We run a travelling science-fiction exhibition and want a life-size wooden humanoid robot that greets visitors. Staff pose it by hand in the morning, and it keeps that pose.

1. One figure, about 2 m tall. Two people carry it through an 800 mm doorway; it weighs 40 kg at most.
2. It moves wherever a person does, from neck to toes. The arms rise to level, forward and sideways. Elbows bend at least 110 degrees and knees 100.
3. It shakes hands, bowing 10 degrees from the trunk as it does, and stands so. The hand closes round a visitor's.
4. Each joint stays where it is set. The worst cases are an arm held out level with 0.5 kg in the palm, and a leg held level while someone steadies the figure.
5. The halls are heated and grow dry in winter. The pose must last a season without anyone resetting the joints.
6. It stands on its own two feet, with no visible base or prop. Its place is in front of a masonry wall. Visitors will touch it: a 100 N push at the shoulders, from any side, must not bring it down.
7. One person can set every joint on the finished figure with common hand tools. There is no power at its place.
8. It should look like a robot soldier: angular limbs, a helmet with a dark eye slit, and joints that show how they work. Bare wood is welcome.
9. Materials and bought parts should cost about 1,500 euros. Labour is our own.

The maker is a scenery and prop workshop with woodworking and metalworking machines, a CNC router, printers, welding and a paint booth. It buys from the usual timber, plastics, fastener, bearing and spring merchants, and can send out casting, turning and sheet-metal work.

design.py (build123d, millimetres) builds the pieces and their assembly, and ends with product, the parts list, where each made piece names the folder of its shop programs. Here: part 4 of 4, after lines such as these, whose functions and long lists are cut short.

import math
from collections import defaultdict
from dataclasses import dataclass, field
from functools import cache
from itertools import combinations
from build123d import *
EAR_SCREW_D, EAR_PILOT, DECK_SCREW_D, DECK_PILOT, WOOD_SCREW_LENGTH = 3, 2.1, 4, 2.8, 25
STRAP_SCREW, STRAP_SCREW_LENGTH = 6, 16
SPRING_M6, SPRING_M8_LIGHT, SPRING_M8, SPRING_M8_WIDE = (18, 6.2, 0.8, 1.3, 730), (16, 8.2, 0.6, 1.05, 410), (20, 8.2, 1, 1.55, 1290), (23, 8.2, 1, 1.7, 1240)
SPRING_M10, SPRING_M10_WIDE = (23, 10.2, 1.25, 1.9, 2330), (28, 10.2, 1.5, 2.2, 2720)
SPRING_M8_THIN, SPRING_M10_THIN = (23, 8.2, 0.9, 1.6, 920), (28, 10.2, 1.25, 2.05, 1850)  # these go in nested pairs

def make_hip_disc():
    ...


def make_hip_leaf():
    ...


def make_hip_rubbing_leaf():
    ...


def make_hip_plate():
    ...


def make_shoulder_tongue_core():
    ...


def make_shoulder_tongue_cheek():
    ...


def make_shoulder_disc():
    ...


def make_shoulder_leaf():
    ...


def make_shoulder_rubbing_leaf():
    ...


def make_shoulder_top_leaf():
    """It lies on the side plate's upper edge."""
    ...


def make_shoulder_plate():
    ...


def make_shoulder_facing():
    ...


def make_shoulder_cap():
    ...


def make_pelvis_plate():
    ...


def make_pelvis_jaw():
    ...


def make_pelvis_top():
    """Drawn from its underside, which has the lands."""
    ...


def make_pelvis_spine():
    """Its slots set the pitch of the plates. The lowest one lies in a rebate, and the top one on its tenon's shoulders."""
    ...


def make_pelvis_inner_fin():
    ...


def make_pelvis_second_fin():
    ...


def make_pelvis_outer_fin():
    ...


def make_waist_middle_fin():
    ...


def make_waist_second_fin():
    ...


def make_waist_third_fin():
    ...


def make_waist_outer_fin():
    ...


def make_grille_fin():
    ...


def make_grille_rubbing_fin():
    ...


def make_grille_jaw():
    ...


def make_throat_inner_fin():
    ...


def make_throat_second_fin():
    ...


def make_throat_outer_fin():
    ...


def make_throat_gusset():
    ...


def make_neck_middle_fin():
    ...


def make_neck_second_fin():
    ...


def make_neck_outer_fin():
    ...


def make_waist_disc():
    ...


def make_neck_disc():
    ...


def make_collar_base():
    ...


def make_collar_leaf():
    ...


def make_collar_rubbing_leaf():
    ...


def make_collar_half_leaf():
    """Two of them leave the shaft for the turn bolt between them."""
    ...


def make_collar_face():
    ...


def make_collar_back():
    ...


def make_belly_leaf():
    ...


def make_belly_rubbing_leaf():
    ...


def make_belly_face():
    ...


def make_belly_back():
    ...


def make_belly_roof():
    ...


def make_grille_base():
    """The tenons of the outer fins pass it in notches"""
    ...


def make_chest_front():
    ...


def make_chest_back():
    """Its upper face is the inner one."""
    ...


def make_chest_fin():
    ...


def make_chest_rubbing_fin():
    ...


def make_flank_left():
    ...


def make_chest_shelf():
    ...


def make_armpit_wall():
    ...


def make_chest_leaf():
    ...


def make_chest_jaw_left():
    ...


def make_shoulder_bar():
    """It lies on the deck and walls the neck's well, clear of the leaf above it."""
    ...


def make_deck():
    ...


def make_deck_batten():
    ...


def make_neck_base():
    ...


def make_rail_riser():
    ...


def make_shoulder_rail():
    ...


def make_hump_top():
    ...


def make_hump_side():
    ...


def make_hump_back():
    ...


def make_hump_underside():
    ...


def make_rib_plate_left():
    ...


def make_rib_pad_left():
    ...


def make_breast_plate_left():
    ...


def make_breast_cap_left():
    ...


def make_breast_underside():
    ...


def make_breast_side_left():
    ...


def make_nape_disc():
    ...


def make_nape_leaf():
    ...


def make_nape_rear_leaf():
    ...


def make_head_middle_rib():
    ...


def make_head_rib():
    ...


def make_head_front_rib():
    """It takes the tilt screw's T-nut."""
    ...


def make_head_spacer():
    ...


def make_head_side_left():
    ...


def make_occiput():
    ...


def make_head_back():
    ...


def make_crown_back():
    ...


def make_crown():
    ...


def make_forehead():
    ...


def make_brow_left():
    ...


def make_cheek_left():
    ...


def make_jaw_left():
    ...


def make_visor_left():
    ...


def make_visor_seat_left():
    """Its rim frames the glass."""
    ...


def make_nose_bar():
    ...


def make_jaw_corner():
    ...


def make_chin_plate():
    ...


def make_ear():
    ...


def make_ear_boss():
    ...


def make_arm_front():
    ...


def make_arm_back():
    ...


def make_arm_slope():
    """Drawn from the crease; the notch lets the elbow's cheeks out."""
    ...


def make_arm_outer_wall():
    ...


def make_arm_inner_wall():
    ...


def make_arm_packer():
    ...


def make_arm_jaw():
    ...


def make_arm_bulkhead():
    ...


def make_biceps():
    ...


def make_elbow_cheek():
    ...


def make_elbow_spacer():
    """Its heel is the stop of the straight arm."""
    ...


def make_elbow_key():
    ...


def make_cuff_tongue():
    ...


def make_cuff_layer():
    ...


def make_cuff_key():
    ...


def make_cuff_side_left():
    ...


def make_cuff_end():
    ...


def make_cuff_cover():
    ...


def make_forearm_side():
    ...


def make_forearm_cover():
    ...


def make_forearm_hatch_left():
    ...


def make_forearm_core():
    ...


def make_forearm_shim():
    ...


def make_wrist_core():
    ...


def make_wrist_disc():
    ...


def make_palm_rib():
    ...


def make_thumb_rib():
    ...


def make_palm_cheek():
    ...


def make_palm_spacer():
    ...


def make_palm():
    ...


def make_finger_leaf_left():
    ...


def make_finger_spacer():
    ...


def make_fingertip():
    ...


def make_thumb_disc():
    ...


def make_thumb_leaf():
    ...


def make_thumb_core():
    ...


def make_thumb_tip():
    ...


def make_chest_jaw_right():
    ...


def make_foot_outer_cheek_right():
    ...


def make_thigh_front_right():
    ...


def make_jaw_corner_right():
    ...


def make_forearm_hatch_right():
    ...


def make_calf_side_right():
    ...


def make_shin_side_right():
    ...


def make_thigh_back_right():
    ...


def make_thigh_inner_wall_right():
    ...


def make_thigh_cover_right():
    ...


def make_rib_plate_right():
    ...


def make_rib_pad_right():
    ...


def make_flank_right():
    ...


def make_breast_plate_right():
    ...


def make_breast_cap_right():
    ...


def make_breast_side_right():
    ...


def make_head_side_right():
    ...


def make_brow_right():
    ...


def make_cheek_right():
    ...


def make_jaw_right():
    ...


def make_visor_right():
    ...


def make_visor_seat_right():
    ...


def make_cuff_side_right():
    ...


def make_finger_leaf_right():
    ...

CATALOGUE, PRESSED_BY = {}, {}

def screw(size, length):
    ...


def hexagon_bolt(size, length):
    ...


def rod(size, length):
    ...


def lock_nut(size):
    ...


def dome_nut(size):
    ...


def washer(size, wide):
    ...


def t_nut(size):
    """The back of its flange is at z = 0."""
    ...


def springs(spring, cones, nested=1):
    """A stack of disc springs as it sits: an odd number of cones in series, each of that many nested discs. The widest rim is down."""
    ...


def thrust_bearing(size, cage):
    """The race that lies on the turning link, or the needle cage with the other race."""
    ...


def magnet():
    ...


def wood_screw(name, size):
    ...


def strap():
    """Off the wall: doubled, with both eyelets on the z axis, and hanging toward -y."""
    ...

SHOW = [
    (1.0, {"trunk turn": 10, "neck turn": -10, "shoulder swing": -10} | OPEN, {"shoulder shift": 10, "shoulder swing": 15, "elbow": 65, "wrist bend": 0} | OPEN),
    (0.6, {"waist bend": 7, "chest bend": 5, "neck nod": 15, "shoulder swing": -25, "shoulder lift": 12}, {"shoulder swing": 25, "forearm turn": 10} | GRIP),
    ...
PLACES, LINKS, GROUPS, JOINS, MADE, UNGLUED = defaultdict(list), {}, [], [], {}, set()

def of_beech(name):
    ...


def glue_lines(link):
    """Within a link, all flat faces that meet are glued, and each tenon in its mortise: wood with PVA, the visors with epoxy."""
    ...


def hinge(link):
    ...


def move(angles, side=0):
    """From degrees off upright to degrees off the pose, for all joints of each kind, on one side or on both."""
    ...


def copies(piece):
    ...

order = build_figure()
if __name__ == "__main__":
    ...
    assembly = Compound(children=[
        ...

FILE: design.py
        *copies(make_hip_disc),  # Hip disc
        *copies(make_hip_leaf),  # Hip leaf
        *copies(make_hip_rubbing_leaf),  # Hip rubbing leaf
        *copies(make_hip_plate),  # Hip plate
        *copies(make_shoulder_tongue_core),  # Shoulder tongue core
        *copies(make_shoulder_tongue_cheek),  # Shoulder tongue cheek
        *copies(make_shoulder_disc),  # Shoulder disc
        *copies(make_shoulder_leaf),  # Shoulder leaf
        *copies(make_shoulder_rubbing_leaf),  # Shoulder rubbing leaf
        *copies(make_shoulder_top_leaf),  # Shoulder top leaf
        *copies(make_shoulder_plate),  # Shoulder plate
        *copies(make_shoulder_facing),  # Shoulder facing
        *copies(make_shoulder_cap),  # Shoulder cap
        *copies(make_pelvis_plate),  # Pelvis plate
        *copies(make_pelvis_jaw),  # Pelvis jaw
        *copies(make_pelvis_top),  # Pelvis top
        *copies(make_pelvis_spine),  # Pelvis spine
        *copies(make_pelvis_inner_fin),  # Pelvis inner fin
        *copies(make_pelvis_second_fin),  # Pelvis second fin
        *copies(make_pelvis_outer_fin),  # Pelvis outer fin
        *copies(make_waist_middle_fin),  # Waist middle fin
        *copies(make_waist_second_fin),  # Waist second fin
        *copies(make_waist_third_fin),  # Waist third fin
        *copies(make_waist_outer_fin),  # Waist outer fin
        *copies(make_grille_fin),  # Grille fin
        *copies(make_grille_rubbing_fin),  # Grille rubbing fin
        *copies(make_grille_jaw),  # Grille jaw
        *copies(make_throat_inner_fin),  # Throat inner fin
        *copies(make_throat_second_fin),  # Throat second fin
        *copies(make_throat_outer_fin),  # Throat outer fin
        *copies(make_throat_gusset),  # Throat gusset
        *copies(make_neck_middle_fin),  # Neck middle fin
        *copies(make_neck_second_fin),  # Neck second fin
        *copies(make_neck_outer_fin),  # Neck outer fin
        *copies(make_waist_disc),  # Waist disc
        *copies(make_neck_disc),  # Neck disc
        *copies(make_collar_base),  # Collar base
        *copies(make_collar_leaf),  # Collar leaf
        *copies(make_collar_rubbing_leaf),  # Collar rubbing leaf
        *copies(make_collar_half_leaf),  # Collar half leaf
        *copies(make_collar_face),  # Collar face
        *copies(make_collar_back),  # Collar back
        *copies(make_belly_leaf),  # Belly leaf
        *copies(make_belly_rubbing_leaf),  # Belly rubbing leaf
        *copies(make_belly_face),  # Belly face
        *copies(make_belly_back),  # Belly back
        *copies(make_belly_roof),  # Belly roof
        *copies(make_grille_base),  # Grille base
        *copies(make_chest_front),  # Chest front
        *copies(make_chest_back),  # Chest back
        *copies(make_chest_fin),  # Chest fin
        *copies(make_chest_rubbing_fin),  # Chest rubbing fin
        *copies(make_flank_left),  # Flank left
        *copies(make_chest_shelf),  # Chest shelf
        *copies(make_armpit_wall),  # Armpit wall
        *copies(make_chest_leaf),  # Chest leaf
        *copies(make_chest_jaw_left),  # Chest jaw left
        *copies(make_shoulder_bar),  # Shoulder bar
        *copies(make_deck),  # Deck
        *copies(make_deck_batten),  # Deck batten
        *copies(make_neck_base),  # Neck base
        *copies(make_rail_riser),  # Rail riser
        *copies(make_shoulder_rail),  # Shoulder rail
        *copies(make_hump_top),  # Hump top
        *copies(make_hump_side),  # Hump side
        *copies(make_hump_back),  # Hump back
        *copies(make_hump_underside),  # Hump underside
        *copies(make_rib_plate_left),  # Rib plate left
        *copies(make_rib_pad_left),  # Rib pad left
        *copies(make_breast_plate_left),  # Breast plate left
        *copies(make_breast_cap_left),  # Breast cap left
        *copies(make_breast_underside),  # Breast underside
        *copies(make_breast_side_left),  # Breast side left
        *copies(make_nape_disc),  # Nape disc
        *copies(make_nape_leaf),  # Nape leaf
        *copies(make_nape_rear_leaf),  # Nape rear leaf
        *copies(make_head_middle_rib),  # Head middle rib
        *copies(make_head_rib),  # Head rib
        *copies(make_head_front_rib),  # Head front rib
        *copies(make_head_spacer),  # Head spacer
        *copies(make_head_side_left),  # Head side left
        *copies(make_occiput),  # Occiput
        *copies(make_head_back),  # Head back
        *copies(make_crown_back),  # Crown back
        *copies(make_crown),  # Crown
        *copies(make_forehead),  # Forehead
        *copies(make_brow_left),  # Brow left
        *copies(make_cheek_left),  # Cheek left
        *copies(make_jaw_left),  # Jaw left
        *copies(make_visor_left),  # Visor left
        *copies(make_visor_seat_left),  # Visor seat left
        *copies(make_nose_bar),  # Nose bar
        *copies(make_jaw_corner),  # Jaw corner
        *copies(make_chin_plate),  # Chin plate
        *copies(make_ear),  # Ear
        *copies(make_ear_boss),  # Ear boss
        *copies(make_arm_front),  # Arm front
        *copies(make_arm_back),  # Arm back
        *copies(make_arm_slope),  # Arm slope

        *copies(make_arm_outer_wall),  # Arm outer wall
        *copies(make_arm_inner_wall),  # Arm inner wall
        *copies(make_arm_packer),  # Arm packer
        *copies(make_arm_jaw),  # Arm jaw
        *copies(make_arm_bulkhead),  # Arm bulkhead
        *copies(make_biceps),  # Biceps
        *copies(make_elbow_cheek),  # Elbow cheek
        *copies(make_elbow_spacer),  # Elbow spacer
        *copies(make_elbow_key),  # Elbow key
        *copies(make_cuff_tongue),  # Cuff tongue
        *copies(make_cuff_layer),  # Cuff layer
        *copies(make_cuff_key),  # Cuff key
        *copies(make_cuff_side_left),  # Cuff side left
        *copies(make_cuff_end),  # Cuff end
        *copies(make_cuff_cover),  # Cuff cover
        *copies(make_forearm_side),  # Forearm side
        *copies(make_forearm_cover),  # Forearm cover
        *copies(make_forearm_hatch_left),  # Forearm hatch left
        *copies(make_forearm_core),  # Forearm core
        *copies(make_forearm_shim),  # Forearm shim
        *copies(make_wrist_core),  # Wrist core
        *copies(make_wrist_disc),  # Wrist disc
        *copies(make_palm_rib),  # Palm rib
        *copies(make_thumb_rib),  # Thumb rib
        *copies(make_palm_cheek),  # Palm cheek
        *copies(make_palm_spacer),  # Palm spacer
        *copies(make_palm),  # Palm
        *copies(make_finger_leaf_left),  # Finger leaf left
        *copies(make_finger_spacer),  # Finger spacer
        *copies(make_fingertip),  # Fingertip
        *copies(make_thumb_disc),  # Thumb disc
        *copies(make_thumb_leaf),  # Thumb leaf
        *copies(make_thumb_core),  # Thumb core
        *copies(make_thumb_tip),  # Thumb tip
        *copies(make_chest_jaw_right),  # Chest jaw right
        *copies(make_foot_outer_cheek_right),  # Foot outer cheek right
        *copies(make_thigh_front_right),  # Thigh front right
        *copies(make_jaw_corner_right),  # Jaw corner right
        *copies(make_forearm_hatch_right),  # Forearm hatch right
        *copies(make_calf_side_right),  # Calf side right
        *copies(make_shin_side_right),  # Shin side right
        *copies(make_thigh_back_right),  # Thigh back right
        *copies(make_thigh_inner_wall_right),  # Thigh inner wall right
        *copies(make_thigh_cover_right),  # Thigh cover right
        *copies(make_rib_plate_right),  # Rib plate right
        *copies(make_rib_pad_right),  # Rib pad right
        *copies(make_flank_right),  # Flank right
        *copies(make_breast_plate_right),  # Breast plate right
        *copies(make_breast_cap_right),  # Breast cap right
        *copies(make_breast_side_right),  # Breast side right
        *copies(make_head_side_right),  # Head side right
        *copies(make_brow_right),  # Brow right
        *copies(make_cheek_right),  # Cheek right
        *copies(make_jaw_right),  # Jaw right
        *copies(make_visor_right),  # Visor right
        *copies(make_visor_seat_right),  # Visor seat right
        *copies(make_cuff_side_right),  # Cuff side right
        *copies(make_finger_leaf_right),  # Finger leaf right
        *copies(strap()),  # Anti-tip strap
        *copies(wood_screw("Deck screw", DECK_SCREW_D)),  # Deck screw
        *copies(springs(SPRING_M8_LIGHT, 3, 2)),  # Disc springs 16x8 3 pairs
        *copies(springs(SPRING_M8_LIGHT, 5, 2)),  # Disc springs 16x8 5 pairs
        *copies(springs(SPRING_M8_LIGHT, 5)),  # Disc springs 16x8 5 single
        *copies(springs(SPRING_M6, 3, 2)),  # Disc springs 18x6 3 pairs
        *copies(springs(SPRING_M6, 3)),  # Disc springs 18x6 3 single
        *copies(springs(SPRING_M8, 3)),  # Disc springs 20x8 3 single
        *copies(springs(SPRING_M8, 5)),  # Disc springs 20x8 5 single
        *copies(springs(SPRING_M8_WIDE, 3, 2)),  # Disc springs 23x8 3 pairs
        *copies(springs(SPRING_M8_WIDE, 3)),  # Disc springs 23x8 3 single
        *copies(springs(SPRING_M8_WIDE, 5, 2)),  # Disc springs 23x8 5 pairs
        *copies(springs(SPRING_M10, 3)),  # Disc springs 23x10 3 single
        *copies(springs(SPRING_M10_WIDE, 5)),  # Disc springs 28x10 5 single
        *copies(springs(SPRING_M8_THIN, 3, 2)),  # Thin disc springs 23x8 3 pairs
        *copies(springs(SPRING_M8_THIN, 5, 2)),  # Thin disc springs 23x8 5 pairs
        *copies(springs(SPRING_M10_THIN, 3, 2)),  # Thin disc springs 28x10 3 pairs
        *copies(springs(SPRING_M10_THIN, 5, 2)),  # Thin disc springs 28x10 5 pairs
        *copies(dome_nut(8)),  # Dome nut M8
        *copies(wood_screw("Ear screw", EAR_SCREW_D)),  # Ear screw
        *copies(magnet()),  # Hatch magnet
        *copies(hexagon_bolt(8, 30)),  # Hexagon bolt M8x30
        *copies(hexagon_bolt(8, 120)),  # Hexagon bolt M8x120
        *copies(hexagon_bolt(10, 80)),  # Hexagon bolt M10x80
        *copies(lock_nut(4)),  # Lock nut M4
        *copies(lock_nut(5)),  # Lock nut M5
        *copies(lock_nut(6)),  # Lock nut M6
        *copies(lock_nut(8)),  # Lock nut M8
        *copies(lock_nut(10)),  # Lock nut M10
        *copies(rod(6, 72)),  # Rod M6x72
        *copies(rod(8, 88)),  # Rod M8x88
        *copies(rod(8, 104)),  # Rod M8x104
        *copies(rod(8, 127)),  # Rod M8x127
        *copies(rod(8, 132)),  # Rod M8x132
        *copies(rod(8, 135)),  # Rod M8x135
        *copies(rod(8, 156)),  # Rod M8x156
        *copies(rod(8, 161)),  # Rod M8x161
        *copies(rod(8, 176)),  # Rod M8x176
        *copies(rod(10, 96)),  # Rod M10x96
        *copies(rod(10, 154)),  # Rod M10x154
        *copies(screw(4, 35)),  # Screw M4x35
        *copies(screw(4, 55)),  # Screw M4x55
        *copies(screw(5, 120)),  # Screw M5x120
        *copies(screw(STRAP_SCREW, STRAP_SCREW_LENGTH)),  # Screw M6x16
        *copies(screw(6, 60)),  # Screw M6x60
        *copies(screw(6, 80)),  # Screw M6x80
        *copies(screw(6, 100)),  # Screw M6x100
        *copies(t_nut(6)),  # T-nut M6
        *copies(t_nut(8)),  # T-nut M8
        *copies(t_nut(10)),  # T-nut M10
        *copies(thrust_bearing(8, True)),  # Thrust bearing M8 cage
        *copies(thrust_bearing(8, False)),  # Thrust bearing M8 race
        *copies(thrust_bearing(10, True)),  # Thrust bearing M10 cage
        *copies(thrust_bearing(10, False)),  # Thrust bearing M10 race
        *copies(washer(4, False)),  # Washer M4
        *copies(washer(5, False)),  # Washer M5
        *copies(washer(8, False)),  # Washer M8
        *copies(washer(6, True)),  # Wide washer M6
        *copies(washer(8, True)),  # Wide washer M8
        *copies(washer(10, True)),  # Wide washer M10
    ])

    product = {
        "name": "Cylon, a life-size poseable plywood humanoid",
        "yearly": 1,
        "pieces": {name: {"folder": folder, "material": "acrylic", "finish": "black plastic"} if name in ("Visor left", "Visor right")
                   else {"folder": folder, "material": "beech", "finish": "beech"} if of_beech(name)
                   else {"folder": folder, "material": "plywood", "finish": "birch"}
                   for name, folder in MADE.items() if name in PLACES} | CATALOGUE,
        "bodies": {link.name: [copy.name for copy in link.copies] for link in LINKS.values()},
        "joins": JOINS + [join for link in LINKS.values() for join in glue_lines(link)],
        "joints": [hinge(link) for link in LINKS.values() if link.parent],
        "drives": [],  # it has no motors: each joint is set by hand
        "tools": [{"on": link.palm.name, "at": list((link.pose * Pos(link.palm.solid.center())).position), "payload_kg": 0.5}
                  for link in (LINKS["left hand"], LINKS["right hand"])],
        "order": order,
        "show": [{"move": move(left, 1) | move(right, -1), "seconds": seconds} for seconds, left, right in SHOW],
        "spec": {"size": [None, None, 2000], "grams": 32000},
    }
